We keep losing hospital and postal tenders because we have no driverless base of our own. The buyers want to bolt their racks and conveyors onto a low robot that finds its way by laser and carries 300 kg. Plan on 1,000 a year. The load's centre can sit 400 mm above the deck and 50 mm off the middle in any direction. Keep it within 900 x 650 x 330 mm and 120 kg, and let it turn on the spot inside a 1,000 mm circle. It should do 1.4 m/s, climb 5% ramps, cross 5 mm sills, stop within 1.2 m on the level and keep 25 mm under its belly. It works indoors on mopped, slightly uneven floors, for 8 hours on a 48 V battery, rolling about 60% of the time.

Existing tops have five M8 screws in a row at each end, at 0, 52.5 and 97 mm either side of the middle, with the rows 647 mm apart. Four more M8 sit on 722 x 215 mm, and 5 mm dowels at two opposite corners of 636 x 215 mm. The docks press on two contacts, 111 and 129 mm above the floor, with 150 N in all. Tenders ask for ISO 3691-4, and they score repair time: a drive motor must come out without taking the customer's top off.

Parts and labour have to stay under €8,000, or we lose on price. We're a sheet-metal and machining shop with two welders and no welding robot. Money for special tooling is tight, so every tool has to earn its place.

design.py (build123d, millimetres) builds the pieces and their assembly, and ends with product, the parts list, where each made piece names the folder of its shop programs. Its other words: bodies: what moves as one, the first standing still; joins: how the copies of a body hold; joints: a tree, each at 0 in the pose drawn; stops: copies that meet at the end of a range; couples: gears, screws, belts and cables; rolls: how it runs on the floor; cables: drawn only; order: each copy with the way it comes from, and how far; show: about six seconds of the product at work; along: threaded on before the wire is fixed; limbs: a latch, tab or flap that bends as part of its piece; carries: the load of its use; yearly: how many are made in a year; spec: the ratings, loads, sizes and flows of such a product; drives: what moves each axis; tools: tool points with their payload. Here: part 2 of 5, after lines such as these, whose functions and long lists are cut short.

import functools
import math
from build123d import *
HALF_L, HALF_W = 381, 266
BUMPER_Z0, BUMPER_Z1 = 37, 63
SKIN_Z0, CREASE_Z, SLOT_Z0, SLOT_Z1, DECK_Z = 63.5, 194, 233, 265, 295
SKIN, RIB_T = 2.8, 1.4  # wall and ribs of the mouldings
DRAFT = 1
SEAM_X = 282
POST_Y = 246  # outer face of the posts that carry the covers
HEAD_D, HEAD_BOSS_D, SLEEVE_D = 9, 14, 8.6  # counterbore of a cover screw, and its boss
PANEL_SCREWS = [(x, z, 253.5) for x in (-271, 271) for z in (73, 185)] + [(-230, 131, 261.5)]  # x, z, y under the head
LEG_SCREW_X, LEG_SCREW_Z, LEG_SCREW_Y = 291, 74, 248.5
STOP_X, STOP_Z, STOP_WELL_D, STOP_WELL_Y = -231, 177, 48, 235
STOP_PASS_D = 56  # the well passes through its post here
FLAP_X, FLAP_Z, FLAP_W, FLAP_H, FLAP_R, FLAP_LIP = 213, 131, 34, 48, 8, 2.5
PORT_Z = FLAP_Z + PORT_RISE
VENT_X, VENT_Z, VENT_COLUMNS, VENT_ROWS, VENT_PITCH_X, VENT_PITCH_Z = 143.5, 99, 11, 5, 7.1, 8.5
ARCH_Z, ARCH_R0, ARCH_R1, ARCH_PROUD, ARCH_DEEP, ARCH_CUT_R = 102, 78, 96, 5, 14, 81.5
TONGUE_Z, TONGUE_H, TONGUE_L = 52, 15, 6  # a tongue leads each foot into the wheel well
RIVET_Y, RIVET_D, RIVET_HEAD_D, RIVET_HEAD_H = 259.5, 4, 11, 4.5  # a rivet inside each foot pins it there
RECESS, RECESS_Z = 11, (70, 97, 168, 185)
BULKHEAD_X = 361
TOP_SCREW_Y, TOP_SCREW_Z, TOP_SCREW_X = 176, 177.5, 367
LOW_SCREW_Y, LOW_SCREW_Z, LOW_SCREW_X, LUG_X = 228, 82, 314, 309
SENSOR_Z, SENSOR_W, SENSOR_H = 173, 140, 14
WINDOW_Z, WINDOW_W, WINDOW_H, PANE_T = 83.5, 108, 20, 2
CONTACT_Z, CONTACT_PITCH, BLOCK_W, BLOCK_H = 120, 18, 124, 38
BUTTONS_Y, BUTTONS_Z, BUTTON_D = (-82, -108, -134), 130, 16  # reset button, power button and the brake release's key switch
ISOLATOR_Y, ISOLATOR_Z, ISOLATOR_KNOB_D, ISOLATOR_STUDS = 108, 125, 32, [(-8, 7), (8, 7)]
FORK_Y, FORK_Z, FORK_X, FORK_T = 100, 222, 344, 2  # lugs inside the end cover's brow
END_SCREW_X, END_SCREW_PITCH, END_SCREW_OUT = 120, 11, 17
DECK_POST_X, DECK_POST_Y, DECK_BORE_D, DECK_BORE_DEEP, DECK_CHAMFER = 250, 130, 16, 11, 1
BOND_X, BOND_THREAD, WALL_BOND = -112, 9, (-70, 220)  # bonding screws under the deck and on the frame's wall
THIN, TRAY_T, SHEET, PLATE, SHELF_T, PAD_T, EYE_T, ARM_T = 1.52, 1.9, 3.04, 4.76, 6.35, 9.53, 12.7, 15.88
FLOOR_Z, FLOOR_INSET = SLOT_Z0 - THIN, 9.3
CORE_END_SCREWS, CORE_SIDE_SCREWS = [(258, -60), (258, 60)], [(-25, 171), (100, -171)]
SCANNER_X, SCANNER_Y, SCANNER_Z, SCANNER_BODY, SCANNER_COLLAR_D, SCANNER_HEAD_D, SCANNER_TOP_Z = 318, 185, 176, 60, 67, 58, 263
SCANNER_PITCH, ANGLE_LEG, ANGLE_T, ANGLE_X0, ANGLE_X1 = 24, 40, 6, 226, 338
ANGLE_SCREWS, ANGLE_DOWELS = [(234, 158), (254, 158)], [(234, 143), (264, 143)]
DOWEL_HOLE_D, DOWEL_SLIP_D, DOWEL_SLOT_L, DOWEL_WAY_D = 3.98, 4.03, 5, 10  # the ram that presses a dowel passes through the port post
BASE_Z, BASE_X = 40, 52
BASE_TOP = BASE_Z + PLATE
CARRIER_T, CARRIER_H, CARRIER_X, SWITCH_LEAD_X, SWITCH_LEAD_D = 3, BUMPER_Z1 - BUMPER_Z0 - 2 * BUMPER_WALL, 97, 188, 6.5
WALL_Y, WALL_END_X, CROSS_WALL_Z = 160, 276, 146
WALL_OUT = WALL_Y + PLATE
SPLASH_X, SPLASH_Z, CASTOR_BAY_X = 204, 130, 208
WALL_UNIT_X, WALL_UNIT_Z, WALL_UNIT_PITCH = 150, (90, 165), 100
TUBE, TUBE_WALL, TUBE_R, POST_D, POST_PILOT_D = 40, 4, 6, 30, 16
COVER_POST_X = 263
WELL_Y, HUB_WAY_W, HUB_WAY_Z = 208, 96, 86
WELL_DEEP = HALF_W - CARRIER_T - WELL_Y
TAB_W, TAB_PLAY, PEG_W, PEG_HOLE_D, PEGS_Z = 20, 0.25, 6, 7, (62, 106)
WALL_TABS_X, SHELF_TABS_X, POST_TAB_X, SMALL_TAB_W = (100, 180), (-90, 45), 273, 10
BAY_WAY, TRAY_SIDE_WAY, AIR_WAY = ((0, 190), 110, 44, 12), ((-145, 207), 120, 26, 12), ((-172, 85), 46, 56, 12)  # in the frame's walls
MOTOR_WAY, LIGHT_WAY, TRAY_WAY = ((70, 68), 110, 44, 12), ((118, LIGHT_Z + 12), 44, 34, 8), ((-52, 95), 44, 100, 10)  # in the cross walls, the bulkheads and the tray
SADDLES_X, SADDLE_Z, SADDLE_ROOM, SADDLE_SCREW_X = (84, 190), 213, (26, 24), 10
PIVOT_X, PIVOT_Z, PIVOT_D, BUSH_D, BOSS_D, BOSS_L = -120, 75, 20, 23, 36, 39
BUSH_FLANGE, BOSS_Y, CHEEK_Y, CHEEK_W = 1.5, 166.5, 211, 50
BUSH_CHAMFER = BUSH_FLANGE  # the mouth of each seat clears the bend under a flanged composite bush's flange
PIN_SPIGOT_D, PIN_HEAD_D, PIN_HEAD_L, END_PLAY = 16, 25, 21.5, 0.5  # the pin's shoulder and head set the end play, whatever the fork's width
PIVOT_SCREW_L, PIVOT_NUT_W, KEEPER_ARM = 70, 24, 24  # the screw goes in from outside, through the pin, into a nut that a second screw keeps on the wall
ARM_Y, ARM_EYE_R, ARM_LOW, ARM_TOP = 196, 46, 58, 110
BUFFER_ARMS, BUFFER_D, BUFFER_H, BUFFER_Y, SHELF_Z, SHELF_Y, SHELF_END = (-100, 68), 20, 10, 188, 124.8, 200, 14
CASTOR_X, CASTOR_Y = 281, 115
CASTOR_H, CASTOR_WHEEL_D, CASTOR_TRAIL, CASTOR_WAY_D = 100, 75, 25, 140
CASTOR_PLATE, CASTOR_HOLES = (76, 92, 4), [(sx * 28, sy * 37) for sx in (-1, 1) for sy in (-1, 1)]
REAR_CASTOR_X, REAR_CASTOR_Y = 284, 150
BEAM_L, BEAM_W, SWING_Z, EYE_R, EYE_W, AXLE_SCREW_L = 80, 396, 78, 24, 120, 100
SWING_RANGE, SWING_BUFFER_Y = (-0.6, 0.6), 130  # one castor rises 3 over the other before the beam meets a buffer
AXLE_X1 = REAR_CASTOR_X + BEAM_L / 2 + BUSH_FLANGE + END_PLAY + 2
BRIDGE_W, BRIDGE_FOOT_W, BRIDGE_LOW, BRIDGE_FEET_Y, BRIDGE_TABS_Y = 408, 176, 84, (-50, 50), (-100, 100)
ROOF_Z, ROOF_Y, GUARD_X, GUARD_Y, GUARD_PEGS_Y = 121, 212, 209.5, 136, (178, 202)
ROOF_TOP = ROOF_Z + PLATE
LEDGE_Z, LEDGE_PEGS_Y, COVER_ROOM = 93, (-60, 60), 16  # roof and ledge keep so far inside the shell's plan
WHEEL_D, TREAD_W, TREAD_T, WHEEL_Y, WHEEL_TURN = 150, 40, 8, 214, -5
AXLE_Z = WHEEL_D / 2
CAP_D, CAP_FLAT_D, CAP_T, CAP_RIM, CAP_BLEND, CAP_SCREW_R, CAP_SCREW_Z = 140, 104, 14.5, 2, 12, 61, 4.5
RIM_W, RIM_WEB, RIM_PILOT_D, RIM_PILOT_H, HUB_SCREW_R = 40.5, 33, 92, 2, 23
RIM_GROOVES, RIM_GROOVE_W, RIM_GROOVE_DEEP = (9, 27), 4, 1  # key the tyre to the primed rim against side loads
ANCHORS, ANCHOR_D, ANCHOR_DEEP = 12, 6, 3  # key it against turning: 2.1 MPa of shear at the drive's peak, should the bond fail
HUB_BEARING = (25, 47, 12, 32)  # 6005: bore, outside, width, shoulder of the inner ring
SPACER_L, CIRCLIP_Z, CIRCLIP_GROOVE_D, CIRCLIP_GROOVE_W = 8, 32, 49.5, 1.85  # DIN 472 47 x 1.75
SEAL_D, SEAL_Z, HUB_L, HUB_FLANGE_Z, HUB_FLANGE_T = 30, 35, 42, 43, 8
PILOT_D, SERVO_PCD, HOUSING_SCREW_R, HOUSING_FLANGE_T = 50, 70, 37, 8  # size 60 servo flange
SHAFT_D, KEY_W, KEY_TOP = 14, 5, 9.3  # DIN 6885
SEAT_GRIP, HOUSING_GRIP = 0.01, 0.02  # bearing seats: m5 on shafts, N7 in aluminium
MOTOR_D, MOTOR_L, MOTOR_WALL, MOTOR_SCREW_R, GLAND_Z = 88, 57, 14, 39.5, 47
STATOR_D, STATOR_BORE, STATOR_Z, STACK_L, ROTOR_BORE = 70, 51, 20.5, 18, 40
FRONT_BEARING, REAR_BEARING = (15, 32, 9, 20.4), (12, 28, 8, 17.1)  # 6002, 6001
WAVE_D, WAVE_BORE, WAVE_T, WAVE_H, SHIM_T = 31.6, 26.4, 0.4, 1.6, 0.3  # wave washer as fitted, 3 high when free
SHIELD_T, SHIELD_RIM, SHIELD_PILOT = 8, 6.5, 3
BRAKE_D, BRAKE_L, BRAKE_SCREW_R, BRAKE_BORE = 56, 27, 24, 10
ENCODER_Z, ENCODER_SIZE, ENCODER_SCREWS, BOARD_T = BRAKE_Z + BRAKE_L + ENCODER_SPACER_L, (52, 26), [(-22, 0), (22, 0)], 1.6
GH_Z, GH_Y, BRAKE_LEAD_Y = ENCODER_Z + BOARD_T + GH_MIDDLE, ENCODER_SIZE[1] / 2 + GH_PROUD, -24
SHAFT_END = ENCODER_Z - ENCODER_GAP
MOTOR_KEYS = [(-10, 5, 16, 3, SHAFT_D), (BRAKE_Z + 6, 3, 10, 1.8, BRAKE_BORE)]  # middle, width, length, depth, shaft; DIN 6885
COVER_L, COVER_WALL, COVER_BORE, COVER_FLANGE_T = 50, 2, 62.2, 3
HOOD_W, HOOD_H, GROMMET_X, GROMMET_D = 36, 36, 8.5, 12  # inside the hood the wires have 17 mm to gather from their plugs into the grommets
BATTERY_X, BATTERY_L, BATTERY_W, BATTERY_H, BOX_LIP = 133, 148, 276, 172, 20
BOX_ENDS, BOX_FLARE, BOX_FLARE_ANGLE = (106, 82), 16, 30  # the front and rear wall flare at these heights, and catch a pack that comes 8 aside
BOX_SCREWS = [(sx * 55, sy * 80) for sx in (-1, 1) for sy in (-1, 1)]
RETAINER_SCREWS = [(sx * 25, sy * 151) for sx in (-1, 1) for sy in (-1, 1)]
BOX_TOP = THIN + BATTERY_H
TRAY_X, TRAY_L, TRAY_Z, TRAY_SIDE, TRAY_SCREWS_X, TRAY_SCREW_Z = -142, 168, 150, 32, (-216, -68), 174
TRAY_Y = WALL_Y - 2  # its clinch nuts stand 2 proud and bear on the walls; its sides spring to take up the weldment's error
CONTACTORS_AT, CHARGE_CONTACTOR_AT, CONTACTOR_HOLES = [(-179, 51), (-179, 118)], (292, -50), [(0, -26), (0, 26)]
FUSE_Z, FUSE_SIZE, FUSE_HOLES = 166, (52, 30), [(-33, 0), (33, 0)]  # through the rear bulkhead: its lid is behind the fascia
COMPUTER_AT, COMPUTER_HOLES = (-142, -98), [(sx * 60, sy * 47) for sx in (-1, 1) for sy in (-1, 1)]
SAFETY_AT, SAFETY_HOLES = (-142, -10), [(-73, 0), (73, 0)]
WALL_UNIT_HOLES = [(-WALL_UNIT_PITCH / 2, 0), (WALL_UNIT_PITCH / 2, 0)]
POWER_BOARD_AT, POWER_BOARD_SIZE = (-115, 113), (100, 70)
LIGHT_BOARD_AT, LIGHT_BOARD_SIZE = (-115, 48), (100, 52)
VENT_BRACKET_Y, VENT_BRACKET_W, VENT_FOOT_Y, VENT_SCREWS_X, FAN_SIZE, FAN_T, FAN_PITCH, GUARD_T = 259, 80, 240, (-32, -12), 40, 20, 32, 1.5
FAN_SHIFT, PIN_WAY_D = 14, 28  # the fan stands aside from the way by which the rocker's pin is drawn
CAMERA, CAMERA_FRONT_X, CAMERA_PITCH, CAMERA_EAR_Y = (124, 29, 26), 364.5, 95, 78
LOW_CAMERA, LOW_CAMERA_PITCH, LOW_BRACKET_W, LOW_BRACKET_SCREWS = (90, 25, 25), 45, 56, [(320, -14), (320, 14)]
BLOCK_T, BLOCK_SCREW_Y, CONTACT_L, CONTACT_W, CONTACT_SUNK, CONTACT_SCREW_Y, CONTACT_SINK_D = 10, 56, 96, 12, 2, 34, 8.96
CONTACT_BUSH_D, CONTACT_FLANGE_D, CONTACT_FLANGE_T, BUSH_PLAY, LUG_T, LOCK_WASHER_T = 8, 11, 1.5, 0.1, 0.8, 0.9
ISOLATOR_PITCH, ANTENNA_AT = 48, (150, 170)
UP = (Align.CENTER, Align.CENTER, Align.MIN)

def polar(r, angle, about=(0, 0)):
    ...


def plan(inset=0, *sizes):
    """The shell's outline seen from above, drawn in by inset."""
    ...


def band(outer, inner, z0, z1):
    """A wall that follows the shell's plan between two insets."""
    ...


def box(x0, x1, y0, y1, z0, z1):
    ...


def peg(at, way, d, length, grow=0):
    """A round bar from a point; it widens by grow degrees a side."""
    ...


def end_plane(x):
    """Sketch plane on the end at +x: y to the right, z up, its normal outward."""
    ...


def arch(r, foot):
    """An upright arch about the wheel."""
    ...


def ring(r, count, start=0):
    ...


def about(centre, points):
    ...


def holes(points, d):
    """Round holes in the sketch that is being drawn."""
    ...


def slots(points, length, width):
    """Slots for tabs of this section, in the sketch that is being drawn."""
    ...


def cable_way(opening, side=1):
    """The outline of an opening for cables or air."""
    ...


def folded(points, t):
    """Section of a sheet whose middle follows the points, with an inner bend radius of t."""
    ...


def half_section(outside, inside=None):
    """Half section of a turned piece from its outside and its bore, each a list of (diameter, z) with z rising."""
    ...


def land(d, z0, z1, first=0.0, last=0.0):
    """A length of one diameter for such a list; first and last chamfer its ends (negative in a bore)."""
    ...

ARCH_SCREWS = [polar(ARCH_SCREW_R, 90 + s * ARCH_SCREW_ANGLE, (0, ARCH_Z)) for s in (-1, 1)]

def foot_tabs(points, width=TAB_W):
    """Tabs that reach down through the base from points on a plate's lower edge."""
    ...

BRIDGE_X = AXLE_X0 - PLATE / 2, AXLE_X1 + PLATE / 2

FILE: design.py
def make_frame_wall():
    with BuildPart() as wall:
        with BuildSketch():
            Polygon((-214, BASE_TOP), (GUARD_X, BASE_TOP), (GUARD_X, ROOF_TOP), (AXLE_X1 + PLATE, ROOF_TOP), (AXLE_X1 + PLATE, ROOF_TOP + 8), (WALL_END_X, 165), (WALL_END_X, FLOOR_Z), (-WALL_END_X, FLOOR_Z), (-WALL_END_X, 119), (-234, 119), align=None)
            foot_tabs([(s * x, BASE_TOP) for s in (-1, 1) for x in WALL_TABS_X] + [(REAR_CASTOR_X, ROOF_TOP)])
            with Locations(*[(s * DECK_POST_X, FLOOR_Z) for s in (-1, 1)]):  # the cross tubes bear on these notches' floors
                Rectangle(TUBE + TAB_PLAY, 2 * TUBE, mode=Mode.SUBTRACT)
            slots([(PIVOT_X + x, SHELF_Z + SHELF_T / 2) for x in SHELF_TABS_X], TAB_W, SHELF_T)
            holes([(x, z) for x in (BASE_X + SHEET / 2, -BASE_X - SHEET / 2, -SPLASH_X - SHEET / 2) for z in PEGS_Z], PEG_HOLE_D)
            with Locations((0, AXLE_Z + 7 - 50)):  # the reducer swings here
                SlotCenterToCenter(100, 80, rotation=90, mode=Mode.SUBTRACT)
            add([cable_way(opening) for opening in (BAY_WAY, TRAY_SIDE_WAY, AIR_WAY)], mode=Mode.SUBTRACT)
            holes([(PIVOT_X, PIVOT_Z)], PIN_SPIGOT_D)
            holes([(PIVOT_X, PIVOT_Z + KEEPER_ARM)], 4)
            holes([(x, TRAY_SCREW_Z) for x in TRAY_SCREWS_X], 5.5)
            holes([(s * x, z) for s in (-1, 1) for x, z in ANGLE_SCREWS], 4)
            holes([WALL_BOND] + [(x + SADDLE_SCREW_X, SADDLE_Z) for x in SADDLES_X], 4)
            holes([(s * x, z) for s in (-1, 1) for x, z in ANGLE_DOWELS], DOWEL_HOLE_D)
            holes([p for z in WALL_UNIT_Z for p in about((WALL_UNIT_X, z), WALL_UNIT_HOLES)], 4)
        extrude(amount=PLATE)
    return wall.part


def cross_outline(top):
    """A plate between the frame's walls, with two pegs into each."""
    with BuildSketch() as outline:
        Rectangle(2 * WALL_Y, top - BASE_TOP, align=(Align.CENTER, Align.MIN))
        with Locations(*[(0, z - BASE_TOP) for z in PEGS_Z]):
            Rectangle(2 * WALL_OUT, PEG_W)
    return outline.sketch


def make_cross_wall():
    with BuildPart() as wall:
        with BuildSketch():
            add(cross_outline(CROSS_WALL_Z))
            add([cable_way(MOTOR_WAY, s) for s in (-1, 1)], mode=Mode.SUBTRACT)
        extrude(amount=SHEET)
    return wall.part


def make_splash_wall():
    """Keeps what the front castors throw from the driver and the contactors."""
    with BuildPart() as wall:
        extrude(cross_outline(SPLASH_Z), amount=SHEET)
    return wall.part


def bridge_outline():
    """A plate across the rear axle's bay: it stands on the base between the castors, and carries the roof over them."""
    half = [(BRIDGE_FOOT_W / 2, BASE_TOP), (BRIDGE_FOOT_W / 2, BRIDGE_LOW), (BRIDGE_W / 2, BRIDGE_LOW), (BRIDGE_W / 2, ROOF_Z)]
    with BuildSketch() as outline:
        Polygon(*half, *[(-y, z) for y, z in half[::-1]], align=None)
        fillet(outline.vertices().group_by(Axis.Y)[1].sort_by(Axis.X)[1:3], 10)
        foot_tabs([(y, BASE_TOP) for y in BRIDGE_FEET_Y] + [(y, ROOF_TOP) for y in BRIDGE_TABS_Y])
    return outline.sketch


def make_axle_wall():
    """The axle's pin is drawn against it."""
    with BuildPart() as wall:
        with BuildSketch():
            add(bridge_outline())
            holes([(0, SWING_Z)], PIN_SPIGOT_D)
            holes([(0, SWING_Z + KEEPER_ARM)], 4)
        extrude(amount=PLATE)
    return wall.part


def make_axle_cheek():
    """The pin's head floats in it."""
    with BuildPart() as cheek:
        with BuildSketch():
            add(bridge_outline())
            holes([(0, SWING_Z)], PIN_HEAD_D)
            holes([(y, LEDGE_Z + SHEET / 2) for y in LEDGE_PEGS_Y], PEG_HOLE_D)
        extrude(amount=PLATE)
    return cheek.part


def make_castor_roof():
    """The frame's walls bear on it; it carries the axle's buffers and the charge contactor."""
    with BuildPart() as roof:
        with BuildSketch():
            add(plan(COVER_ROOM))
            with Locations((GUARD_X + SHEET, 0)):
                Rectangle(AXLE_X1 + PLATE - GUARD_X - SHEET, 2 * ROOF_Y, align=(Align.MIN, Align.CENTER), mode=Mode.INTERSECT)
            slots([(x, y) for x in BRIDGE_X for y in BRIDGE_TABS_Y], PLATE, TAB_W)
            slots([(REAR_CASTOR_X, s * (WALL_Y + PLATE / 2)) for s in (-1, 1)], TAB_W, PLATE)
            holes([(REAR_CASTOR_X, s * SWING_BUFFER_Y) for s in (-1, 1)], 6)
            holes(about(CHARGE_CONTACTOR_AT, CONTACTOR_HOLES), 4)
        extrude(amount=PLATE)
    return roof.part


def make_splash_ledge():
    """Roofs the castors from the axle's cheek to the bulkhead and the fascia, under the isolator, the buttons and the charging contacts."""
    with BuildPart() as ledge:
        with BuildSketch():
            add(plan(COVER_ROOM))
            with Locations((AXLE_X1 + PLATE, 0)):
                Rectangle(100, 2 * ROOF_Y, align=(Align.MIN, Align.CENTER), mode=Mode.INTERSECT)
            with Locations((BULKHEAD_X - PLATE, 0)):
                Rectangle(100, BULKHEAD_W + 1, align=(Align.MIN, Align.CENTER), mode=Mode.SUBTRACT)
            with Locations(*[(AXLE_X1 + PLATE, y) for y in LEDGE_PEGS_Y]):
                Rectangle(PLATE, PEG_W, align=(Align.MAX, Align.CENTER))
        extrude(amount=SHEET)
    return ledge.part


def make_splash_guard():
    """Keeps what a rear castor throws in reverse from the units in the side bay; the battery box shuts the middle."""
    with BuildPart() as guard:
        with BuildSketch():
            with Locations((GUARD_Y, BASE_TOP)):
                Rectangle(ROOF_Y - GUARD_Y, ROOF_TOP - BASE_TOP, align=(Align.MIN, Align.MIN))
            foot_tabs([(y, BASE_TOP) for y in GUARD_PEGS_Y], PEG_W)
        extrude(amount=SHEET / 2, both=True)
    return guard.part


def make_cross_tube():
    with BuildPart() as tube:
        with BuildSketch(Plane.XZ):
            RectangleRounded(TUBE, TUBE, TUBE_R)
            RectangleRounded(TUBE - 2 * TUBE_WALL, TUBE - 2 * TUBE_WALL, TUBE_R - TUBE_WALL, mode=Mode.SUBTRACT)
        extrude(amount=WALL_OUT, both=True)
        with BuildSketch(Plane.XY.offset(TUBE / 2)):
            with Locations((0, -DECK_POST_Y), (0, DECK_POST_Y)):
                Circle(POST_PILOT_D / 2)
            with Locations(*about((-DECK_POST_X, 0), CORE_END_SCREWS)):
                Circle(2)
        extrude(amount=-TUBE_WALL, mode=Mode.SUBTRACT)
    return tube.part


POST_H = SLOT_Z1 - FLOOR_Z
POST_OUT = land(POST_PILOT_D - 0.2, -TUBE_WALL, 0, 0.5) + land(POST_D, 0, POST_H)
POST_THREAD, POST_DRILL_DEEP = 19, 22


def make_deck_post():
    with BuildPart() as post:
        revolve(half_section(POST_OUT), Axis.Z)
        with Locations((0, 0, POST_H)):
            Hole(4, POST_THREAD)
    return post.part


BULKHEAD_W, BULKHEAD_TOP, TIE_W = 300, 200, 24


def bulkhead_plate():
    """The bulkhead with only the openings that both ends share: x = 0 is its outer face; two ties reach back to the cross tube."""
    with BuildPart() as plate:
        with BuildSketch(end_plane(-PLATE)):
            with Locations((0, BASE_TOP)):
                Rectangle(BULKHEAD_W, BULKHEAD_TOP - BASE_TOP, align=(Align.CENTER, Align.MIN))
            foot_tabs([(0, BASE_TOP)])
            with Locations((0, TOP_SCREW_Z)):
                SlotCenterToCenter(2 * TOP_SCREW_Y, 12)
            holes([(s * TOP_SCREW_Y, TOP_SCREW_Z) for s in (-1, 1)], 4)
        extrude(amount=PLATE)
        for s in (-1, 1):
            with BuildSketch(Plane.XZ.offset(s * FORK_Y)):
                add(folded([(-PLATE / 2, BULKHEAD_TOP), (-PLATE / 2, FORK_Z - PLATE / 2), (DECK_POST_X + TUBE / 2 - BULKHEAD_X, FORK_Z - PLATE / 2)], PLATE))
            extrude(amount=TIE_W / 2, both=True)
        with Locations(*[(FORK_X - BULKHEAD_X, s * FORK_Y, FORK_Z) for s in (-1, 1)]):
            Hole(2, PLATE)
        with BuildSketch(end_plane(-PLATE)):
            add([cable_way(LIGHT_WAY, s) for s in (-1, 1)])
        extrude(amount=PLATE, mode=Mode.SUBTRACT)
    return plate.part


def make_front_bulkhead():
    with BuildPart() as bulkhead:
        add(bulkhead_plate())
        with BuildSketch(end_plane(-PLATE)):
            with Locations((0, SENSOR_Z)):
                RectangleRounded(CAMERA[0] + 14, CAMERA[1] + 6, 3)
            with Locations((0, WINDOW_Z - 2)):
                RectangleRounded(LOW_CAMERA[0] + 8, 52, 3)
            with Locations(*[(s * CAMERA_EAR_Y, SENSOR_Z) for s in (-1, 1)]):
                Circle(2)
        extrude(amount=PLATE, mode=Mode.SUBTRACT)
    return bulkhead.part


def make_rear_bulkhead():
    with BuildPart() as bulkhead:
        add(bulkhead_plate())
        with BuildSketch(end_plane(-PLATE)):
            with Locations((0, CONTACT_Z)):
                RectangleRounded(2 * CONTACT_SCREW_Y + 26, BLOCK_H + 4, 4)
            with Locations((0, FUSE_Z)):
                RectangleRounded(FUSE_SIZE[0] + 1, FUSE_SIZE[1] + 1, 3)
            with Locations((BUTTONS_Y[1], BUTTONS_Z)):
                SlotCenterToCenter(BUTTONS_Y[0] - BUTTONS_Y[2], BUTTON_D + 4)
            with Locations((ISOLATOR_Y, ISOLATOR_Z)):
                Circle(17.5)
            with Locations((0, SWING_Z)):  # the axle's pin is drawn through here
                Circle(PIN_WAY_D / 2)
            with Locations(*[(s * BLOCK_SCREW_Y, CONTACT_Z) for s in (-1, 1)], *[(ISOLATOR_Y + s * ISOLATOR_PITCH / 2, ISOLATOR_Z) for s in (-1, 1)], *about((0, FUSE_Z), FUSE_HOLES)):
                Circle(2)
        extrude(amount=PLATE, mode=Mode.SUBTRACT)
    return bulkhead.part


def post_outline(reach, arm_z, arm_h):
    """A post for the covers at one corner, with an arm toward the wheel."""
    x0, x1, foot = COVER_POST_X, SEAM_X - 1, LEG_SCREW_X + 6.5
    with BuildSketch() as post:
        Polygon((x0, BASE_TOP), (LEG_SCREW_X, BASE_TOP), (LEG_SCREW_X, BUMPER_Z1 + 1), (foot, LEG_SCREW_Z - 5), (foot, LEG_SCREW_Z + 7), (x1, LEG_SCREW_Z + 24), (x1, FLOOR_Z), (x0, FLOOR_Z), align=None)
        foot_tabs([(POST_TAB_X, BASE_TOP)], SMALL_TAB_W)
        with Locations(((reach + x1) / 2, arm_z)):
            RectangleRounded(x1 - reach, arm_h, 5)
        holes([(x, z) for x, z, _ in PANEL_SCREWS if x > 0] + [(LEG_SCREW_X, LEG_SCREW_Z)], 4)
    return post.sketch


def make_stop_post():
    x, z, _ = PANEL_SCREWS[-1]
    with BuildPart() as post:
        with BuildSketch():
            add(post_outline(-x - 8, z, 18))
            Polygon((COVER_POST_X, z - 45), (COVER_POST_X, FLOOR_Z - PLATE), (-STOP_X - 20, STOP_Z + 38), (-STOP_X - 38, STOP_Z + 20), (-STOP_X - 38, STOP_Z - 20), (-x - 8, z - 9), align=None)  # surrounds the stop button's well
            holes([(-STOP_X, STOP_Z)], STOP_PASS_D)
            holes([(-x, z)], 4)
        extrude(amount=PLATE)
    return post.part


def make_port_post():
    with BuildPart() as post:
        with BuildSketch():
            add(post_outline(FLAP_X - 18, PORT_Z, 34))
            holes([(FLAP_X, PORT_Z)], 22.3)
            holes(ANGLE_DOWELS, DOWEL_WAY_D)
        extrude(amount=PLATE)
    return post.part


def make_post_stay():
    """Props a cover post's head against the frame's wall."""
    with BuildPart() as stay:
        with BuildSketch():
            Rectangle(WALL_END_X - COVER_POST_X, POST_Y - PLATE - WALL_OUT)
        extrude(amount=PLATE)
    return stay.part


def make_fascia_lug():
    with BuildPart() as lug:
        with BuildSketch():
            Polygon((-9, BASE_TOP - LOW_SCREW_Z), (9, BASE_TOP - LOW_SCREW_Z), (6, 0), (-6, 0), align=None)
            foot_tabs([(0, BASE_TOP - LOW_SCREW_Z)], SMALL_TAB_W)
            Circle(6)
            holes([(0, 0)], 4)
        extrude(amount=PLATE)
    return lug.part


def make_bumper_carrier():
    with BuildPart() as carrier:
        add(band(0, CARRIER_T, -CARRIER_H / 2, CARRIER_H / 2))
        add(box(CARRIER_X, 500, -300, 300, -50, 50), mode=Mode.INTERSECT)
        with BuildSketch(Plane.XZ):
            with Locations(*[(END_SCREW_X, s * END_SCREW_PITCH / 2) for s in (-1, 1)]):
                Circle(1.5)
            with Locations((SWITCH_LEAD_X, 1)):
                Circle(SWITCH_LEAD_D / 2)
        extrude(amount=HALF_W, both=True, mode=Mode.SUBTRACT)
    return carrier.part


def make_wheel_well():
    with BuildPart() as well:
        with BuildSketch():
            add(arch(ARCH_CUT_R + THIN, BASE_Z))
            add(arch(ARCH_CUT_R, 0), mode=Mode.SUBTRACT)
        extrude(amount=WELL_DEEP)
        with BuildSketch(Plane.YZ):
            with Locations((TONGUE_Z, RIVET_Y - WELL_Y)):
                Circle(RIVET_D / 2)
        extrude(amount=ARCH_R1, both=True, mode=Mode.SUBTRACT)
    return well.part


def make_well_back():
    """Shuts the wheel well toward the side bay, but for the hub's way."""
    with BuildPart() as back:
        with BuildSketch():
            add(arch(ARCH_CUT_R + THIN, BASE_TOP))
            with Locations((0, HUB_WAY_Z / 2)):
                SlotCenterToCenter(HUB_WAY_Z, HUB_WAY_W, rotation=90, mode=Mode.SUBTRACT)
        extrude(amount=THIN)
    return back.part


def make_arch_flange():
    with BuildPart() as flange:
        with BuildSketch():
            add(arch(CARRIER_X - 1, BASE_TOP))
            add(arch(ARCH_CUT_R + THIN, 0), mode=Mode.SUBTRACT)
            with Locations((0, CREASE_Z - 1)):
                Rectangle(100, 10, align=(Align.CENTER, Align.MIN), mode=Mode.SUBTRACT)
            Rectangle(2 * (ARCH_CUT_R + 8), 2 * (TONGUE_Z + RIVET_D + 1), mode=Mode.SUBTRACT)  # room for the rivets' ends
            holes(ARCH_SCREWS, 4)
        extrude(amount=PLATE)
    return flange.part


def make_stop_shelf():
    with BuildPart() as shelf:
        with BuildSketch() as sketch:
            with Locations((BUFFER_ARMS[0] - SHELF_END, 0)):
                Rectangle(BUFFER_ARMS[1] - BUFFER_ARMS[0] + 2 * SHELF_END, SHELF_Y - WALL_OUT, align=(Align.MIN, Align.MIN))
            fillet(sketch.vertices().group_by(Axis.Y)[-1], 6)
            Rectangle(CHEEK_W, CHEEK_Y - WALL_OUT, align=(Align.CENTER, Align.MIN))
            Rectangle(TAB_W, CHEEK_Y + PAD_T - WALL_OUT, align=(Align.CENTER, Align.MIN))
            foot_tabs([(x, 0) for x in SHELF_TABS_X])
            holes([(x, BUFFER_Y - WALL_OUT) for x in BUFFER_ARMS], 6)
        extrude(amount=SHELF_T / 2, both=True)
    return shelf.part


def make_pivot_cheek():
    with BuildPart() as cheek:
        with BuildSketch():
            with Locations((0, BASE_TOP - PIVOT_Z)):
                Rectangle(CHEEK_W, SHELF_Z + SHELF_T - BASE_TOP, align=(Align.CENTER, Align.MIN))
            foot_tabs([(0, BASE_TOP - PIVOT_Z)])
            slots([(0, SHELF_Z + SHELF_T / 2 - PIVOT_Z)], TAB_W, SHELF_T)
            holes([(0, 0)], PIN_HEAD_D)
        extrude(amount=PAD_T)
    return cheek.part


# ---------------------------------------------------------------- Rockers and rear axle

def make_rocker_arm():
    tip, pivot_eye = -CASTOR_X - CASTOR_PLATE[0] / 2, BOSS_D / 2 + ARM_T
    with BuildPart() as arm:
        with BuildSketch() as sketch:
            Polygon((0, ARM_TOP), (tip, ARM_TOP), (tip, CASTOR_H - 12), (PIVOT_X, ARM_LOW), (0, ARM_LOW), align=None)
            with Locations((PIVOT_X, PIVOT_Z)):
                Circle(pivot_eye)
            with Locations((0, AXLE_Z)):
                Circle(ARM_EYE_R)
            fillet([v for v in sketch.vertices() if ARM_LOW - 1 < v.Y < PIVOT_Z - 5 or -ARM_EYE_R < v.X < 0], ARM_T)
            holes([(PIVOT_X, PIVOT_Z)], BOSS_D + 0.1)
            holes([(0, AXLE_Z)], PILOT_D)
            holes(about((0, AXLE_Z), ring(SERVO_PCD / 2, 4, 45)), 5.5)
            holes(about((0, AXLE_Z), ring(HOUSING_SCREW_R, 4)), 6)
        extrude(amount=ARM_T)
    return arm.part


BOSS_OUT, BOSS_IN = land(BOSS_D, 0, BOSS_L, 0.5, 0.5), land(BUSH_D, 0, BOSS_L, -BUSH_CHAMFER, -BUSH_CHAMFER)


def make_pivot_boss():
    with BuildPart() as boss:
        revolve(half_section(BOSS_OUT, BOSS_IN), Axis.Z)
    return boss.part


def make_castor_pad():
    with BuildPart() as pad:
        with BuildSketch() as sketch:
            with Locations((0, -CASTOR_PLATE[1] / 2 - 2)):
                Rectangle(CASTOR_PLATE[0], ARM_Y - ARM_T - CASTOR_Y + CASTOR_PLATE[1] / 2 + 2, align=(Align.CENTER, Align.MIN))
            fillet(sketch.vertices().group_by(Axis.Y)[0], 8)
            holes(CASTOR_HOLES, 8)
        extrude(amount=PAD_T)
    return pad.part


EYES_X = [s * (BEAM_L - EYE_T) / 2 for s in (-1, 1)]


def make_castor_beam():
    with BuildPart() as beam:
        with BuildSketch() as sketch:
            Rectangle(BEAM_L, BEAM_W)
            fillet(sketch.vertices(), 8)
            slots([(x, 0) for x in EYES_X], EYE_T, TAB_W)
            holes([p for s in (-1, 1) for p in about((0, s * REAR_CASTOR_Y), CASTOR_HOLES)], 8)
        extrude(amount=PAD_T)
    return beam.part


def make_beam_eye():
    """Hangs under the beam's edge and stiffens its middle; the origin is on the pin's axis."""
    top = CASTOR_H - SWING_Z
    with BuildPart() as eye:
        with BuildSketch() as sketch:
            Polygon((EYE_W / 2, top), (-EYE_W / 2, top), (-EYE_W / 2, top - 8), (-EYE_R, -EYE_R), (EYE_R, -EYE_R), (EYE_W / 2, top - 8), align=None)
            fillet(sketch.vertices().group_by(Axis.Y)[0], EYE_R)
            with Locations((0, top)):
                Rectangle(TAB_W, PAD_T, align=(Align.CENTER, Align.MIN))
            holes([(0, 0)], BUSH_D)
        extrude(amount=EYE_T)
        chamfer(eye.faces().sort_by(Axis.Z)[-1].inner_wires()[0].edges(), BUSH_CHAMFER)
    return eye.part


PIN_D, PIN_TIP = PIVOT_D - 0.04, 0.5 - PLATE  # 20 f7
PIN_BORE, PIN_SINK_D, PIN_GROOVE_D, PIN_GROOVE_W, PIN_RIM = 9, 14, 21, 3.15, 3
PIVOT_PIN, AXLE_PIN = [(span + 2 * BUSH_FLANGE + END_PLAY, screw - 15) for span, screw in ((BOSS_L, PIVOT_SCREW_L), (BEAM_L, AXLE_SCREW_L))]  # the journal's end; the seat of the screw, which just passes its nut


def pin_outside(journal):
    return land(PIN_SPIGOT_D - 0.04, PIN_TIP, 0, 0.7) + land(PIN_D, 0, journal, 0.5) + land(PIN_HEAD_D - 0.05, journal, journal + PIN_HEAD_L, 0.5, 0.5)


def shoulder_pin(journal, seat):
    """z = 0 is the shoulder that its screw draws against the wall; the head floats in the cheek, and has a groove to draw it by."""
    end = journal + PIN_HEAD_L
    groove = end - PIN_RIM - PIN_GROOVE_W, end - PIN_RIM
    with BuildPart() as pin:
        revolve(half_section(pin_outside(journal), land(PIN_BORE, PIN_TIP, seat) + land(PIN_SINK_D, seat, end)), Axis.Z)
        revolve(half_section(land(PIN_HEAD_D, *groove), land(PIN_GROOVE_D, *groove)), Axis.Z, mode=Mode.SUBTRACT)
    return pin.part


def make_pivot_pin():
    return shoulder_pin(*PIVOT_PIN)


def make_axle_pin():
    return shoulder_pin(*AXLE_PIN)


def make_pivot_nut():
    """Stays behind the wall when the pin's screw is out."""
    with BuildPart() as nut:
        with BuildSketch():
            with Locations((KEEPER_ARM / 2, 0)):
                SlotCenterToCenter(KEEPER_ARM, PIVOT_NUT_W)
            holes([(0, 0)], 8)
            holes([(KEEPER_ARM, 0)], 4.5)
        extrude(amount=PAD_T)
    return nut.part


# ---------------------------------------------------------------- Hub and wheel

HUB_HOUSING_OUT = land(PILOT_D - 0.03, -4, 0, 0.5) + land(88, 0, HOUSING_FLANGE_T, 0.5, 0.5) + land(58, HOUSING_FLANGE_T, HUB_L, 0, 0.5)
HUB_HOUSING_IN = land(41, -4, 0) + land(HUB_BEARING[1] - HOUSING_GRIP, 0, HUB_L, 0, -0.7)

def make_hub_housing():
    with BuildPart() as housing:
        revolve(half_section(HUB_HOUSING_OUT, HUB_HOUSING_IN), Axis.Z)
        add(peg((0, 0, CIRCLIP_Z), (0, 0, 1), CIRCLIP_GROOVE_D, CIRCLIP_GROOVE_W), mode=Mode.SUBTRACT)
        with BuildSketch():
            with Locations(*ring(SERVO_PCD / 2, 4, 45)):
                Circle(5.5 / 2)
            with Locations(*ring(HOUSING_SCREW_R, 4)):
                Circle(6.6 / 2)
        extrude(amount=HOUSING_FLANGE_T, mode=Mode.SUBTRACT)
    return housing.part


HUB_FACE = HUB_FLANGE_Z + HUB_FLANGE_T
HUB_THREAD = (-8.5, 1.5)  # M25 x 1.5 for a KM5 locknut
HUB_SHAFT_OUT = land(HUB_BEARING[0], HUB_THREAD[0], HUB_THREAD[1] + 1.5, 1.2) + land(HUB_BEARING[0] + SEAT_GRIP, HUB_THREAD[1] + 2.5, CIRCLIP_Z) + land(SEAL_D, CIRCLIP_Z, HUB_FLANGE_Z, 0.8) + land(60, HUB_FLANGE_Z, HUB_FACE, 0.5, 0.5) + land(SEAL_D - 0.03, HUB_FACE, HUB_FACE + 6, 0, 0.5)
HUB_SOCKET_Z = 22
HUB_SHAFT_IN = land(SHAFT_D + 0.03, -8.5, HUB_SOCKET_Z, -0.5) + land(20, HUB_SOCKET_Z, HUB_FACE + 6, 0, -0.5)


def make_hub_shaft():
    with BuildPart() as shaft:
        revolve(half_section(HUB_SHAFT_OUT, HUB_SHAFT_IN), Axis.Z)
        add(box(0, KEY_TOP, -KEY_W / 2, KEY_W / 2, -8.5, HUB_SOCKET_Z), mode=Mode.SUBTRACT)
        with BuildSketch(Plane.XY.offset(HUB_FLANGE_Z)):
            with Locations(*ring(HUB_SCREW_R, 6)):
                Circle(3)
        extrude(amount=HUB_FLANGE_T, mode=Mode.SUBTRACT)
    return shaft.part


INNER_SPACER = land(31, 0, SPACER_L, 0.3, 0.3), land(HUB_BEARING[0] + 0.1, 0, SPACER_L, -0.3, -0.3)
OUTER_SPACER = land(HUB_BEARING[1] - 0.1, 0, SPACER_L, 0.3, 0.3), land(41, 0, SPACER_L, -0.3, -0.3)


def make_inner_spacer():
    with BuildPart() as spacer:
        revolve(half_section(*INNER_SPACER), Axis.Z)
    return spacer.part


def make_outer_spacer():
    with BuildPart() as spacer:
        revolve(half_section(*OUTER_SPACER), Axis.Z)
    return spacer.part


RIM_D, RIM_TOP, RIM_THREAD = WHEEL_D - 2 * TREAD_T, RIM_W + RIM_PILOT_H, 9
RIM_OUT = land(RIM_D, 0, RIM_W) + land(RIM_PILOT_D - 0.1, RIM_W, RIM_TOP, 0, 0.5)
RIM_IN = land(110, 0, RIM_WEB, -1) + land(SEAL_D, RIM_WEB, RIM_TOP, -0.5)


def rim_keys():
    """The rim's grooves and anchor holes, which the tyre fills."""
    with BuildPart() as anchor:
        revolve(half_section([(0, -0.3 * ANCHOR_D)] + land(ANCHOR_D, 0, ANCHOR_DEEP + 1), [(0, ANCHOR_DEEP + 1)]), Axis.Z)
    with BuildPart() as keys:
        for z in RIM_GROOVES:
            revolve(half_section(land(RIM_D, z, z + RIM_GROOVE_W), land(RIM_D - 2 * RIM_GROOVE_DEEP, z, z + RIM_GROOVE_W)), Axis.Z)
        with PolarLocations(RIM_D / 2 - ANCHOR_DEEP, ANCHORS):
            add(Location((0, 0, TREAD_W / 2), (0, 90, 0)) * anchor.part)
    return keys.part


def make_wheel_rim():
    with BuildPart() as rim:
        revolve(half_section(RIM_OUT, RIM_IN), Axis.Z)
        add(rim_keys(), mode=Mode.SUBTRACT)
        with Locations(*[(x, y, RIM_TOP) for x, y in ring(HUB_SCREW_R, 6)]):
            Hole(6.6 / 2, RIM_TOP - RIM_WEB)
        with Locations(*[(x, y, RIM_W) for x, y in ring(CAP_SCREW_R, 6)]):
            Hole(2, RIM_THREAD)
    return rim.part


def make_tyre():
    with BuildPart() as tyre:
        with BuildSketch(Plane.XZ) as section:
            with Locations((RIM_D / 2, 0)):
                Rectangle(TREAD_T, TREAD_W, align=(Align.MIN, Align.MIN))
            fillet(section.vertices().group_by(Axis.X)[-1], 3)
        revolve(axis=Axis.Z)
        add(rim_keys())
    return tyre.part


CAP_OUT = land(CAP_D, 0, CAP_RIM) + [(CAP_FLAT_D, CAP_T)]
CAP_IN = land(RIM_PILOT_D, 0, CAP_T - 3.5, -0.5)


def make_wheel_cap():
    with BuildPart() as cap:
        revolve(half_section(CAP_OUT), Axis.Z)
        fillet(cap.edges().group_by(Axis.Z)[-1], CAP_BLEND)
        revolve(half_section(CAP_IN), Axis.Z, mode=Mode.SUBTRACT)
        with Locations(*[(x, y, CAP_T) for x, y in ring(CAP_SCREW_R, 6)]):
            CounterBoreHole(4.5 / 2, HEAD_D / 2, CAP_T - CAP_SCREW_Z)
    return cap.part


# ---------------------------------------------------------------- Motor

MOTOR_HOUSING_OUT = land(PILOT_D - 0.03, -3, 0, 0.5) + land(MOTOR_D, 0, MOTOR_L, 0.5, 0.5)
SHIM_Z = MOTOR_WALL - FRONT_BEARING[2] - WAVE_H - SHIM_T  # the front bearing slides in its seat, and a wave washer preloads both
MOTOR_HOUSING_IN = land(24, -3, SHIM_Z) + land(FRONT_BEARING[1] + 0.02, SHIM_Z, MOTOR_WALL, 0, -0.5) + land(STATOR_D - 2, MOTOR_WALL, STATOR_Z) + land(STATOR_D + 0.05, STATOR_Z, MOTOR_L, 0, -0.5)
MOTOR_THREAD, GLAND_FLAT = 9.5, MOTOR_D / 2 - 1
MOTOR_SCREWS, COVER_SCREWS, BRAKE_SCREWS = ring(MOTOR_SCREW_R, 4, 45), ring(MOTOR_SCREW_R, 2), ring(BRAKE_SCREW_R, 3, 90)


def make_motor_housing():
    with BuildPart() as housing:
        revolve(half_section(MOTOR_HOUSING_OUT, MOTOR_HOUSING_IN), Axis.Z)
        for x, y in ring(SERVO_PCD / 2, 4):
            add(peg((x, y, 0), (0, 0, 1), 5, MOTOR_THREAD), mode=Mode.SUBTRACT)
        for x, y in MOTOR_SCREWS:
            add(peg((x, y, MOTOR_L), (0, 0, -1), 4, MOTOR_THREAD), mode=Mode.SUBTRACT)
        add(box(-20, 20, GLAND_FLAT, MOTOR_D, GLAND_Z - 10, MOTOR_L), mode=Mode.SUBTRACT)
        add(peg((0, GLAND_FLAT, GLAND_Z), (0, -1, 0), 12, 12), mode=Mode.SUBTRACT)  # M12 x 1.5 for the gland
    return housing.part


SHIELD_OUT = land(STATOR_D - 0.02, -SHIELD_PILOT, 0, 0.5) + land(MOTOR_D, 0, SHIELD_RIM, 0.5, 0.5) + land(COVER_BORE - 0.2, SHIELD_RIM, SHIELD_T, 0, 0.5)
SHIELD_IN = land(REAR_BEARING[1] - 0.01, -SHIELD_PILOT, REAR_BEARING[2] - SHIELD_PILOT, -0.5) + land(21, REAR_BEARING[2] - SHIELD_PILOT, SHIELD_T)


def make_end_shield():
    with BuildPart() as shield:
        revolve(half_section(SHIELD_OUT, SHIELD_IN), Axis.Z)
        with Locations(*MOTOR_SCREWS):
            Hole(4.5 / 2)
        with Locations(*COVER_SCREWS):
            Hole(2)
        with Locations(*BRAKE_SCREWS):
            Hole(1.5)
    return shield.part


REAR_BEARING_Z = MOTOR_L - SHIELD_PILOT
ROTOR_Z0, ROTOR_Z1 = STATOR_Z - 2, STATOR_Z + STACK_L + 2
MOTOR_SHAFT_OUT = (land(SHAFT_D - 0.02, -20, MOTOR_WALL - FRONT_BEARING[2] - 1, 0.5) + land(FRONT_BEARING[0] + SEAT_GRIP, MOTOR_WALL - FRONT_BEARING[2], MOTOR_WALL) + land(19, MOTOR_WALL, ROTOR_Z0 - 3) + land(ROTOR_BORE + 4, ROTOR_Z0 - 3, ROTOR_Z0, 0.3)
                   + land(ROTOR_BORE - 0.03, ROTOR_Z0, ROTOR_Z1, 0, 0.5) + land(16, ROTOR_Z1, REAR_BEARING_Z) + land(REAR_BEARING[0] + SEAT_GRIP, REAR_BEARING_Z, REAR_BEARING_Z + REAR_BEARING[2] + 1, 0, 0.3) + land(BRAKE_BORE - 0.02, REAR_BEARING_Z + REAR_BEARING[2] + 1, SHAFT_END, 0, 0.5))
MAGNET_D, MAGNET_T = 6, 2.5


def make_motor_shaft():
    """Austenitic, so that it neither shorts the encoder's magnet nor carries the brake's field to it."""
    with BuildPart() as shaft:
        revolve(half_section(MOTOR_SHAFT_OUT), Axis.Z)
        for z, width, length, depth, d in MOTOR_KEYS:
            with BuildSketch(Plane.YZ.offset(d / 2 - depth)):
                with Locations((0, z)):
                    SlotOverall(length, width, rotation=90)
            extrude(amount=depth, mode=Mode.SUBTRACT)
        with Locations((0, 0, SHAFT_END)):
            Hole(MAGNET_D / 2 + 0.05, MAGNET_T)
    return shaft.part


def motor_cover_shape(wall):
    """The room inside the motor's cover, grown by wall: a drum with a hood for the plugs."""
    with BuildPart() as shape:
        with BuildSketch() as outline:
            Circle(COVER_BORE / 2 + wall)
            Rectangle(HOOD_W + 2 * wall, HOOD_H + wall, align=(Align.CENTER, Align.MIN))
            fillet(outline.vertices().group_by(Axis.Y)[-1], 2 + wall)
        extrude(amount=COVER_L - COVER_WALL + wall, taper=DRAFT)
        fillet(shape.edges().group_by(Axis.Z)[-1], 0.8 + wall)
    return shape.part


def motor_cover_body():
    """The motor's cover as a solid."""
    with BuildPart() as body:
        add(motor_cover_shape(COVER_WALL))
        Cylinder(MOTOR_D / 2, COVER_FLANGE_T, align=UP)
    return body.part


HOOD_TOP = Plane((0, HOOD_H + COVER_WALL, 0), (1, 0, 0), (0, *polar(1, DRAFT)))
GROMMET_SEATS = [HOOD_TOP.location * Pos(s * GROMMET_X, MOTOR_L + SHIELD_RIM - GH_Z) for s in (1, -1)]


def make_motor_cover():
    with BuildPart() as cover:
        add(motor_cover_body())
        add(motor_cover_shape(0), mode=Mode.SUBTRACT)
        with BuildSketch():  # notches round the end shield's screws
            with PolarLocations(MOTOR_SCREW_R + 5, 4, 45):
                SlotCenterToCenter(10, 8.5)
        extrude(amount=COVER_FLANGE_T, mode=Mode.SUBTRACT)
        with Locations(*COVER_SCREWS):
            Hole(4.5 / 2)
        for seat in GROMMET_SEATS:
            add(peg(seat.position + (0, 1, 0), (0, -1, 0), GROMMET_D, COVER_WALL + 2), mode=Mode.SUBTRACT)
    return cover.part


# ---------------------------------------------------------------- Boards, battery box and brackets

POWER_PLUGS = {"battery": (-34, 0), "drives": (-14, 0), "24 V": (34, 18), "12 V": (34, 0), "charger": (34, -18)}
POLE_Y = 10  # battery and drives have a screw terminal for each pole, so far from the middle
LIGHT_PLUGS = {"supply": (-33, -15), "bus": (31, -17)} | {name: (10.5 * (k - 3), 18) for k, name in enumerate(("strip 3", "strip 4", "speaker", "fan 2", "fan 1", "strip 1", "strip 2"))}


def make_encoder_board():
    with BuildPart() as board:
        with BuildSketch():
            Rectangle(*ENCODER_SIZE)
            holes(ENCODER_SCREWS, 3.2)
        extrude(amount=BOARD_T)
    return board.part


def board_holes(size):
    return [(sx * (size[0] / 2 - 5), sy * (size[1] / 2 - 5)) for sx in (-1, 1) for sy in (-1, 1)]


def bare_board(size):
    with BuildPart() as board:
        with BuildSketch():
            Rectangle(*size)
            holes(board_holes(size), 3.2)
        extrude(amount=BOARD_T)
    return board.part


def make_power_board():
    return bare_board(POWER_BOARD_SIZE)


def make_light_board():
    return bare_board(LIGHT_BOARD_SIZE)


def make_battery_box():
    half = THIN / 2
    x, y = BATTERY_L / 2 + 1 + half, BATTERY_W / 2 + 1 + half
    with BuildPart() as tray:
        with BuildSketch(Plane.YZ):
            add(folded([(-y - BOX_LIP + 1.5, BOX_TOP - half), (-y, BOX_TOP - half), (-y, half), (y, half), (y, BOX_TOP - half), (y + BOX_LIP - 1.5, BOX_TOP - half)], THIN))
        extrude(amount=x - 6, both=True)
        with BuildSketch(Plane.XZ):
            front, rear_end = (-x, BOX_ENDS[0]), (x, BOX_ENDS[1])
            add(folded([polar(BOX_FLARE, 90 + BOX_FLARE_ANGLE, front), front, (-x, half), (x, half), rear_end, polar(BOX_FLARE, 90 - BOX_FLARE_ANGLE, rear_end)], THIN))
        extrude(amount=y - 6, both=True)
        with Locations(*BOX_SCREWS):
            Hole(4.5 / 2)
        with Locations(*RETAINER_SCREWS):  # for M4 clinch nuts
            Hole(5.4 / 2)
    return tray.part


def make_battery_retainer():
    with BuildPart() as retainer:
        with BuildSketch():
            RectangleRounded(70, 2 * WALL_Y - 4, 6)
            holes(RETAINER_SCREWS, 4.5)
            with GridLocations(0, 130, 1, 2):
                SlotOverall(100, 30, rotation=90, mode=Mode.SUBTRACT)
        extrude(amount=SHEET)
    return retainer.part


TRAY_NUTS = about(COMPUTER_AT, COMPUTER_HOLES) + about(SAFETY_AT, SAFETY_HOLES)
BOARD_POSTS = about(POWER_BOARD_AT, board_holes(POWER_BOARD_SIZE)) + about(LIGHT_BOARD_AT, board_holes(LIGHT_BOARD_SIZE))


def make_tray():
    y, half = TRAY_Y - TRAY_T / 2, TRAY_T / 2
    with BuildPart() as tray:
        with BuildSketch(Plane.YZ):
            add(folded([(-y, TRAY_SIDE), (-y, half), (y, half), (y, TRAY_SIDE)], TRAY_T))
        extrude(amount=TRAY_L / 2, both=True)
        with BuildSketch():
            add(cable_way(TRAY_WAY))  # down to the driver and the contactors
            with Locations(*about((-TRAY_X, 0), TRAY_NUTS)):  # for M4 clinch nuts
                Circle(5.4 / 2)
            with Locations(*about((-TRAY_X, 0), BOARD_POSTS)):  # for M3 clinch standoffs
                Circle(4.2 / 2)
        extrude(amount=TRAY_T, mode=Mode.SUBTRACT)
        with BuildSketch(Plane.XZ):  # for M5 clinch nuts
            with Locations(*[(x - TRAY_X, TRAY_SCREW_Z - TRAY_Z) for x in TRAY_SCREWS_X]):
                Circle(6.4 / 2)
        extrude(amount=WALL_Y, both=True, mode=Mode.SUBTRACT)
    return tray.part


SCANNER_HOLES = [(s * SCANNER_PITCH / 2, 0) for s in (-1, 1)]


def make_scanner_bracket():
    """A length of angle; its corner is the x axis, its legs point to -y and -z."""
    with BuildPart() as bracket:
        add(box(0, ANGLE_X1 - ANGLE_X0, 0, -ANGLE_LEG, 0, -ANGLE_T))
        add(box(0, ANGLE_X1 - ANGLE_X0, 0, -ANGLE_T, 0, -ANGLE_LEG))
        with BuildSketch(Plane.XZ):
            with Locations(*about((-ANGLE_X0, -SCANNER_Z), ANGLE_SCREWS)):
                Circle(4.5 / 2)
            first, second = about((-ANGLE_X0, -SCANNER_Z), ANGLE_DOWELS)
            with Locations(first):
                Circle(DOWEL_SLIP_D / 2)
            with Locations(second):  # a slot takes up the error in the dowels' distance
                SlotOverall(DOWEL_SLOT_L, DOWEL_SLIP_D)
        extrude(amount=ANGLE_T, mode=Mode.SUBTRACT)
        with Locations(*about((SCANNER_X - ANGLE_X0, WALL_OUT - SCANNER_Y), SCANNER_HOLES)):
            Hole(4.5 / 2)
    return bracket.part


def make_camera_bracket():
    """A hat section: z = 0 lies on the bulkhead, the camera's back on its floor."""
    y, half, floor = CAMERA[0] / 2 + 4, TRAY_T / 2, CAMERA_FRONT_X - CAMERA[2] - BULKHEAD_X - TRAY_T / 2
    with BuildPart() as bracket:
        with BuildSketch(Plane.XZ):
            add(folded([(-CAMERA_EAR_Y - 7, half), (-y, half), (-y, floor), (y, floor), (y, half), (CAMERA_EAR_Y + 7, half)], TRAY_T))
        extrude(amount=12, both=True)
        with Locations(*[(s * x, 0) for s in (-1, 1) for x in (CAMERA_EAR_Y, CAMERA_PITCH / 2)]):
            Hole(4.5 / 2)
        Hole(7)  # the camera's plug
    return bracket.part


WINDOW_LEAN = math.degrees(math.atan2(RECESS, RECESS_Z[1] - RECESS_Z[0]))  # the low camera looks up through its window, for what overhangs the load; the upper one sees the floor
WINDOW_PLANE = Plane((HALF_L - RECESS / 2, 0, sum(RECESS_Z[:2]) / 2), (0, 1, 0), (math.cos(math.radians(WINDOW_LEAN)), 0, math.sin(math.radians(WINDOW_LEAN)))).offset(-SKIN)
LOW_CAMERA_PLANE = WINDOW_PLANE.offset(-PANE_T - 1.5 - LOW_CAMERA[2])


def make_low_camera_bracket():
    """A foot on the front base and a leg that leans as the window does."""
    mid = LOW_CAMERA_PLANE.offset(-TRAY_T / 2)
    top, knee = mid.origin + mid.y_dir * 12, mid.origin - mid.y_dir * ((mid.origin.Z - BASE_TOP - TRAY_T / 2) / mid.y_dir.Z)
    with BuildPart() as bracket:
        with BuildSketch(Plane.XZ):
            add(folded([(top.X, top.Z), (knee.X, knee.Z), (LOW_BRACKET_SCREWS[0][0] - 8, knee.Z)], TRAY_T))
        extrude(amount=LOW_BRACKET_W / 2, both=True)
        with BuildSketch(LOW_CAMERA_PLANE):
            with GridLocations(LOW_CAMERA_PITCH, 0, 2, 1):
                Circle(3.4 / 2)
            Circle(7)  # the camera's plug
        extrude(amount=-TRAY_T, mode=Mode.SUBTRACT)
        for x, y in LOW_BRACKET_SCREWS:
            add(peg((x, y, BASE_TOP), (0, 0, 1), 4.5, TRAY_T), mode=Mode.SUBTRACT)
    return bracket.part


FAN_HOLES = [(s * FAN_PITCH / 2, s * FAN_PITCH / 2) for s in (-1, 1)]
FAN_AT, PIN_WAY_AT = (FAN_SHIFT, VENT_Z - BASE_TOP), (-PIVOT_X - VENT_X, PIVOT_Z - BASE_TOP)  # x and z on the vent bracket
VENT_SCREWS = [(x, VENT_BRACKET_Y - VENT_FOOT_Y) for x in VENT_SCREWS_X]  # both beside the fan, where a key reaches them from above


def make_vent_bracket():
    """Stands behind a perforated patch: y = 0 is its outer face, z = 0 the base plate."""
    half = SHEET / 2
    with BuildPart() as bracket:
        with BuildSketch(Plane.YZ):
            add(folded([(half, FAN_AT[1] + FAN_SIZE / 2 + 4), (half, half), (VENT_BRACKET_Y - VENT_FOOT_Y + 9, half)], SHEET))
        extrude(amount=VENT_BRACKET_W / 2, both=True)
        with BuildSketch(Plane.XZ):
            with Locations(FAN_AT):
                Circle(18)
                with Locations(*FAN_HOLES):
                    Circle(1.5)
            with Locations((PIN_WAY_AT[0] - PIN_WAY_D / 2, PIN_WAY_AT[1])):
                SlotCenterToCenter(PIN_WAY_D, PIN_WAY_D)
        extrude(amount=-SHEET, mode=Mode.SUBTRACT)
        with Locations(*VENT_SCREWS):
            Hole(4.5 / 2)
    return bracket.part


CONTACT_ROWS = [s * CONTACT_PITCH / 2 for s in (-1, 1)]
CONTACT_SCREWS = [(s * CONTACT_SCREW_Y, y) for y in CONTACT_ROWS for s in (-1, 1)]
BLOCK_SCREWS, BLOCK_HEAD_Z, BLOCK_R, CONTACT_PLAY = [(s * BLOCK_SCREW_Y, 0) for s in (-1, 1)], 5.5, 5, 0.4


def make_contact_block():
    with BuildPart() as block:
        with BuildSketch():
            RectangleRounded(BLOCK_W, BLOCK_H, BLOCK_R)
        extrude(amount=BLOCK_T)
        with BuildSketch(Plane.XY.offset(BLOCK_T)):
            with Locations(*[(0, y) for y in CONTACT_ROWS]):
                SlotOverall(CONTACT_L + CONTACT_PLAY, CONTACT_W + CONTACT_PLAY)
        extrude(amount=-CONTACT_SUNK, mode=Mode.SUBTRACT)
        with Locations(*CONTACT_SCREWS):
            Hole(CONTACT_BUSH_D / 2)
        with Locations(*[(x, y, BLOCK_T) for x, y in BLOCK_SCREWS]):
            CounterBoreHole(4.5 / 2, 4, BLOCK_T - BLOCK_HEAD_Z)
    return block.part


CONTACT_BUSH_L = BLOCK_T - CONTACT_SUNK + BUSH_PLAY
CONTACT_BUSH_OUT = land(CONTACT_FLANGE_D, -CONTACT_FLANGE_T, 0) + land(CONTACT_BUSH_D - 0.1, 0, CONTACT_BUSH_L, 0, 0.3)


def make_contact_bush():
    """Carries the current and the screw's force from the contact to its lug; it is longer than the block is thick under the contact, so that no plastic is in the clamp."""
    with BuildPart() as bush:
        revolve(half_section(CONTACT_BUSH_OUT, land(4.5, -CONTACT_FLANGE_T, CONTACT_BUSH_L)), Axis.Z)
    return bush.part


def make_charging_contact():
    with BuildPart() as contact:
        with BuildSketch():
            SlotOverall(CONTACT_L, CONTACT_W)
        extrude(amount=PLATE)
        with Locations(*[(s * CONTACT_SCREW_Y, 0, PLATE) for s in (-1, 1)]):
            CounterSinkHole(4.5 / 2, CONTACT_SINK_D / 2, counter_sink_angle=90)  # ISO 10642 M4
    return contact.part


# ---------------------------------------------------------------- Bought: fasteners and machine parts

CAP_HEADS = {3: (5.5, 2.5), 4: (7, 3), 5: (8.5, 4), 6: (10, 5), 8: (13, 6)}  # ISO 4762: head, key
BUTTON_HEADS = {3: (5.7, 1.65, 2), 4: (7.6, 2.2, 2.5)}  # ISO 7380: head, its height, key
CLINCH_NUTS = {4: (7.9, 5.4), 5: (8.7, 6.4)}  # body, shank


@functools.cache
def make_cap_screw(d, length):
    head, key = CAP_HEADS[d]
    with BuildPart() as screw:
        revolve(half_section(land(d, -length, 0, 0.12 * d) + land(head, 0, d, 0, 0.09 * d)), Axis.Z)
        with BuildSketch(Plane.XY.offset(d)):
            RegularPolygon(key / 2, 6, major_radius=False)
        extrude(amount=-0.55 * d, mode=Mode.SUBTRACT)
    return screw.part


@functools.cache
def make_button_screw(d, length):
    head, height, key = BUTTON_HEADS[d]
    with BuildPart() as screw:
        revolve(half_section(land(d, -length, 0, 0.12 * d) + [(head, 0), (head, 0.15 * height), (0.9 * head, 0.4 * height), (1.25 * key, height)]), Axis.Z)
        with BuildSketch(Plane.XY.offset(height)):
            RegularPolygon(key / 2, 6, major_radius=False)
        extrude(amount=-0.6 * height, mode=Mode.SUBTRACT)
    return screw.part


def make_contact_screw():
    with BuildPart() as screw:  # ISO 10642 M4 x 20
        revolve(half_section(land(4, -20, 2 - CONTACT_SINK_D / 2, 0.4) + [(CONTACT_SINK_D, 0)]), Axis.Z)
        with BuildSketch():
            RegularPolygon(1.25, 6, major_radius=False)
        extrude(amount=-1.7, mode=Mode.SUBTRACT)
    return screw.part


def make_nut(d, flats, height):
    with BuildPart() as nut:
        with BuildSketch():
            RegularPolygon(flats / 2, 6, major_radius=False)
            holes([(0, 0)], d)
        extrude(amount=height)
    return nut.part


def make_clinch_nut(d):
    body, shank = CLINCH_NUTS[d]
    with BuildPart() as nut:
        revolve(half_section(land(shank, -0.9, 0) + land(body, 0, 2), land(d, -0.9, 2)), Axis.Z)
    return nut.part


def make_sleeve(bore, d, length):
    with BuildPart() as sleeve:
        revolve(half_section(land(d, 0, length), land(bore, 0, length) if bore else None), Axis.Z)
    return sleeve.part


def make_lock_washer():
    with BuildPart() as washer:  # DIN 127 B, pressed flat
        add(make_sleeve(4.1, 7.6, LOCK_WASHER_T))
        with Locations(Location((3, 0, 0), (30, 0, 0))):
            Box(3, 0.3, 4, mode=Mode.SUBTRACT)
    return washer.part


def make_dowel():
    with BuildPart() as dowel:
        revolve(half_section(land(4, 0, 10, 0.4, 0.4)), Axis.Z)
    return dowel.part


def make_inner_ring(bore, d, width, shoulder):
    with BuildPart() as race:
        revolve(half_section(land(shoulder, 0, width / 3) + land(shoulder - 1.5, width / 3, 2 * width / 3) + land(shoulder, 2 * width / 3, width), land(bore, 0, width, -0.4, -0.4)), Axis.Z)
    return race.part


def make_outer_ring(bore, d, width, shoulder):
    with BuildPart() as race:  # with its balls and seals
        revolve(half_section(land(d, 0, width, 0.4, 0.4), land((d + shoulder) / 2, 0, 0.3) + land(shoulder + 0.1, 0.3, width - 0.3) + land((d + shoulder) / 2, width - 0.3, width)), Axis.Z)
        revolve(half_section(*[land(across, width / 3 + 0.02, 2 * width / 3 - 0.02) for across in (shoulder + 1, shoulder - 1.45)]), Axis.Z)
    return race.part


def make_locknut():
    with BuildPart() as nut:  # KM5 size, with a nylon insert
        revolve(half_section(land(38, 0, 5, 0.5) + [(32, 7)], land(HUB_BEARING[0], 0, 7)), Axis.Z)
        with PolarLocations(19, 4):
            Box(4, 5, 14, mode=Mode.SUBTRACT)
    return nut.part


def make_circlip():
    with BuildPart() as clip:
        with BuildSketch():
            Circle(CIRCLIP_GROOVE_D / 2)
            with Locations((0, 0.6)):
                Circle(21, mode=Mode.SUBTRACT)
            with Locations((-6, 20), (6, 20)):
                Circle(3)
                Circle(1.25, mode=Mode.SUBTRACT)
            with Locations((0, 22)):
                Rectangle(6.4, 12, mode=Mode.SUBTRACT)
        extrude(amount=1.75)
    return clip.part


def make_shaft_seal():
    section = [(23.5, 0), (23.5, 7), (21.3, 7), (21.1, 2), (17.1, 2), (17.4, 6.6), (16.6, 6.6), (15, 5), (16.4, 2), (15, 0.7), (15, 0.3), (16.5, 0)]  # the lips as they sit on the shaft
    with BuildPart() as seal:
        with BuildSketch(Plane.XZ):
            Polygon(*section, align=None)
        revolve(axis=Axis.Z)
    return seal.part


def make_key(width, length):
    with BuildPart() as key:
        with BuildSketch():
            SlotOverall(length, width)
        extrude(amount=width)
    return key.part


def make_pivot_bush():
    with BuildPart() as bush:
        revolve(half_section(land(BUSH_D, -10, 0, 0.3) + land(30, 0, BUSH_FLANGE), land(PIVOT_D, -10, BUSH_FLANGE)), Axis.Z)
    return bush.part
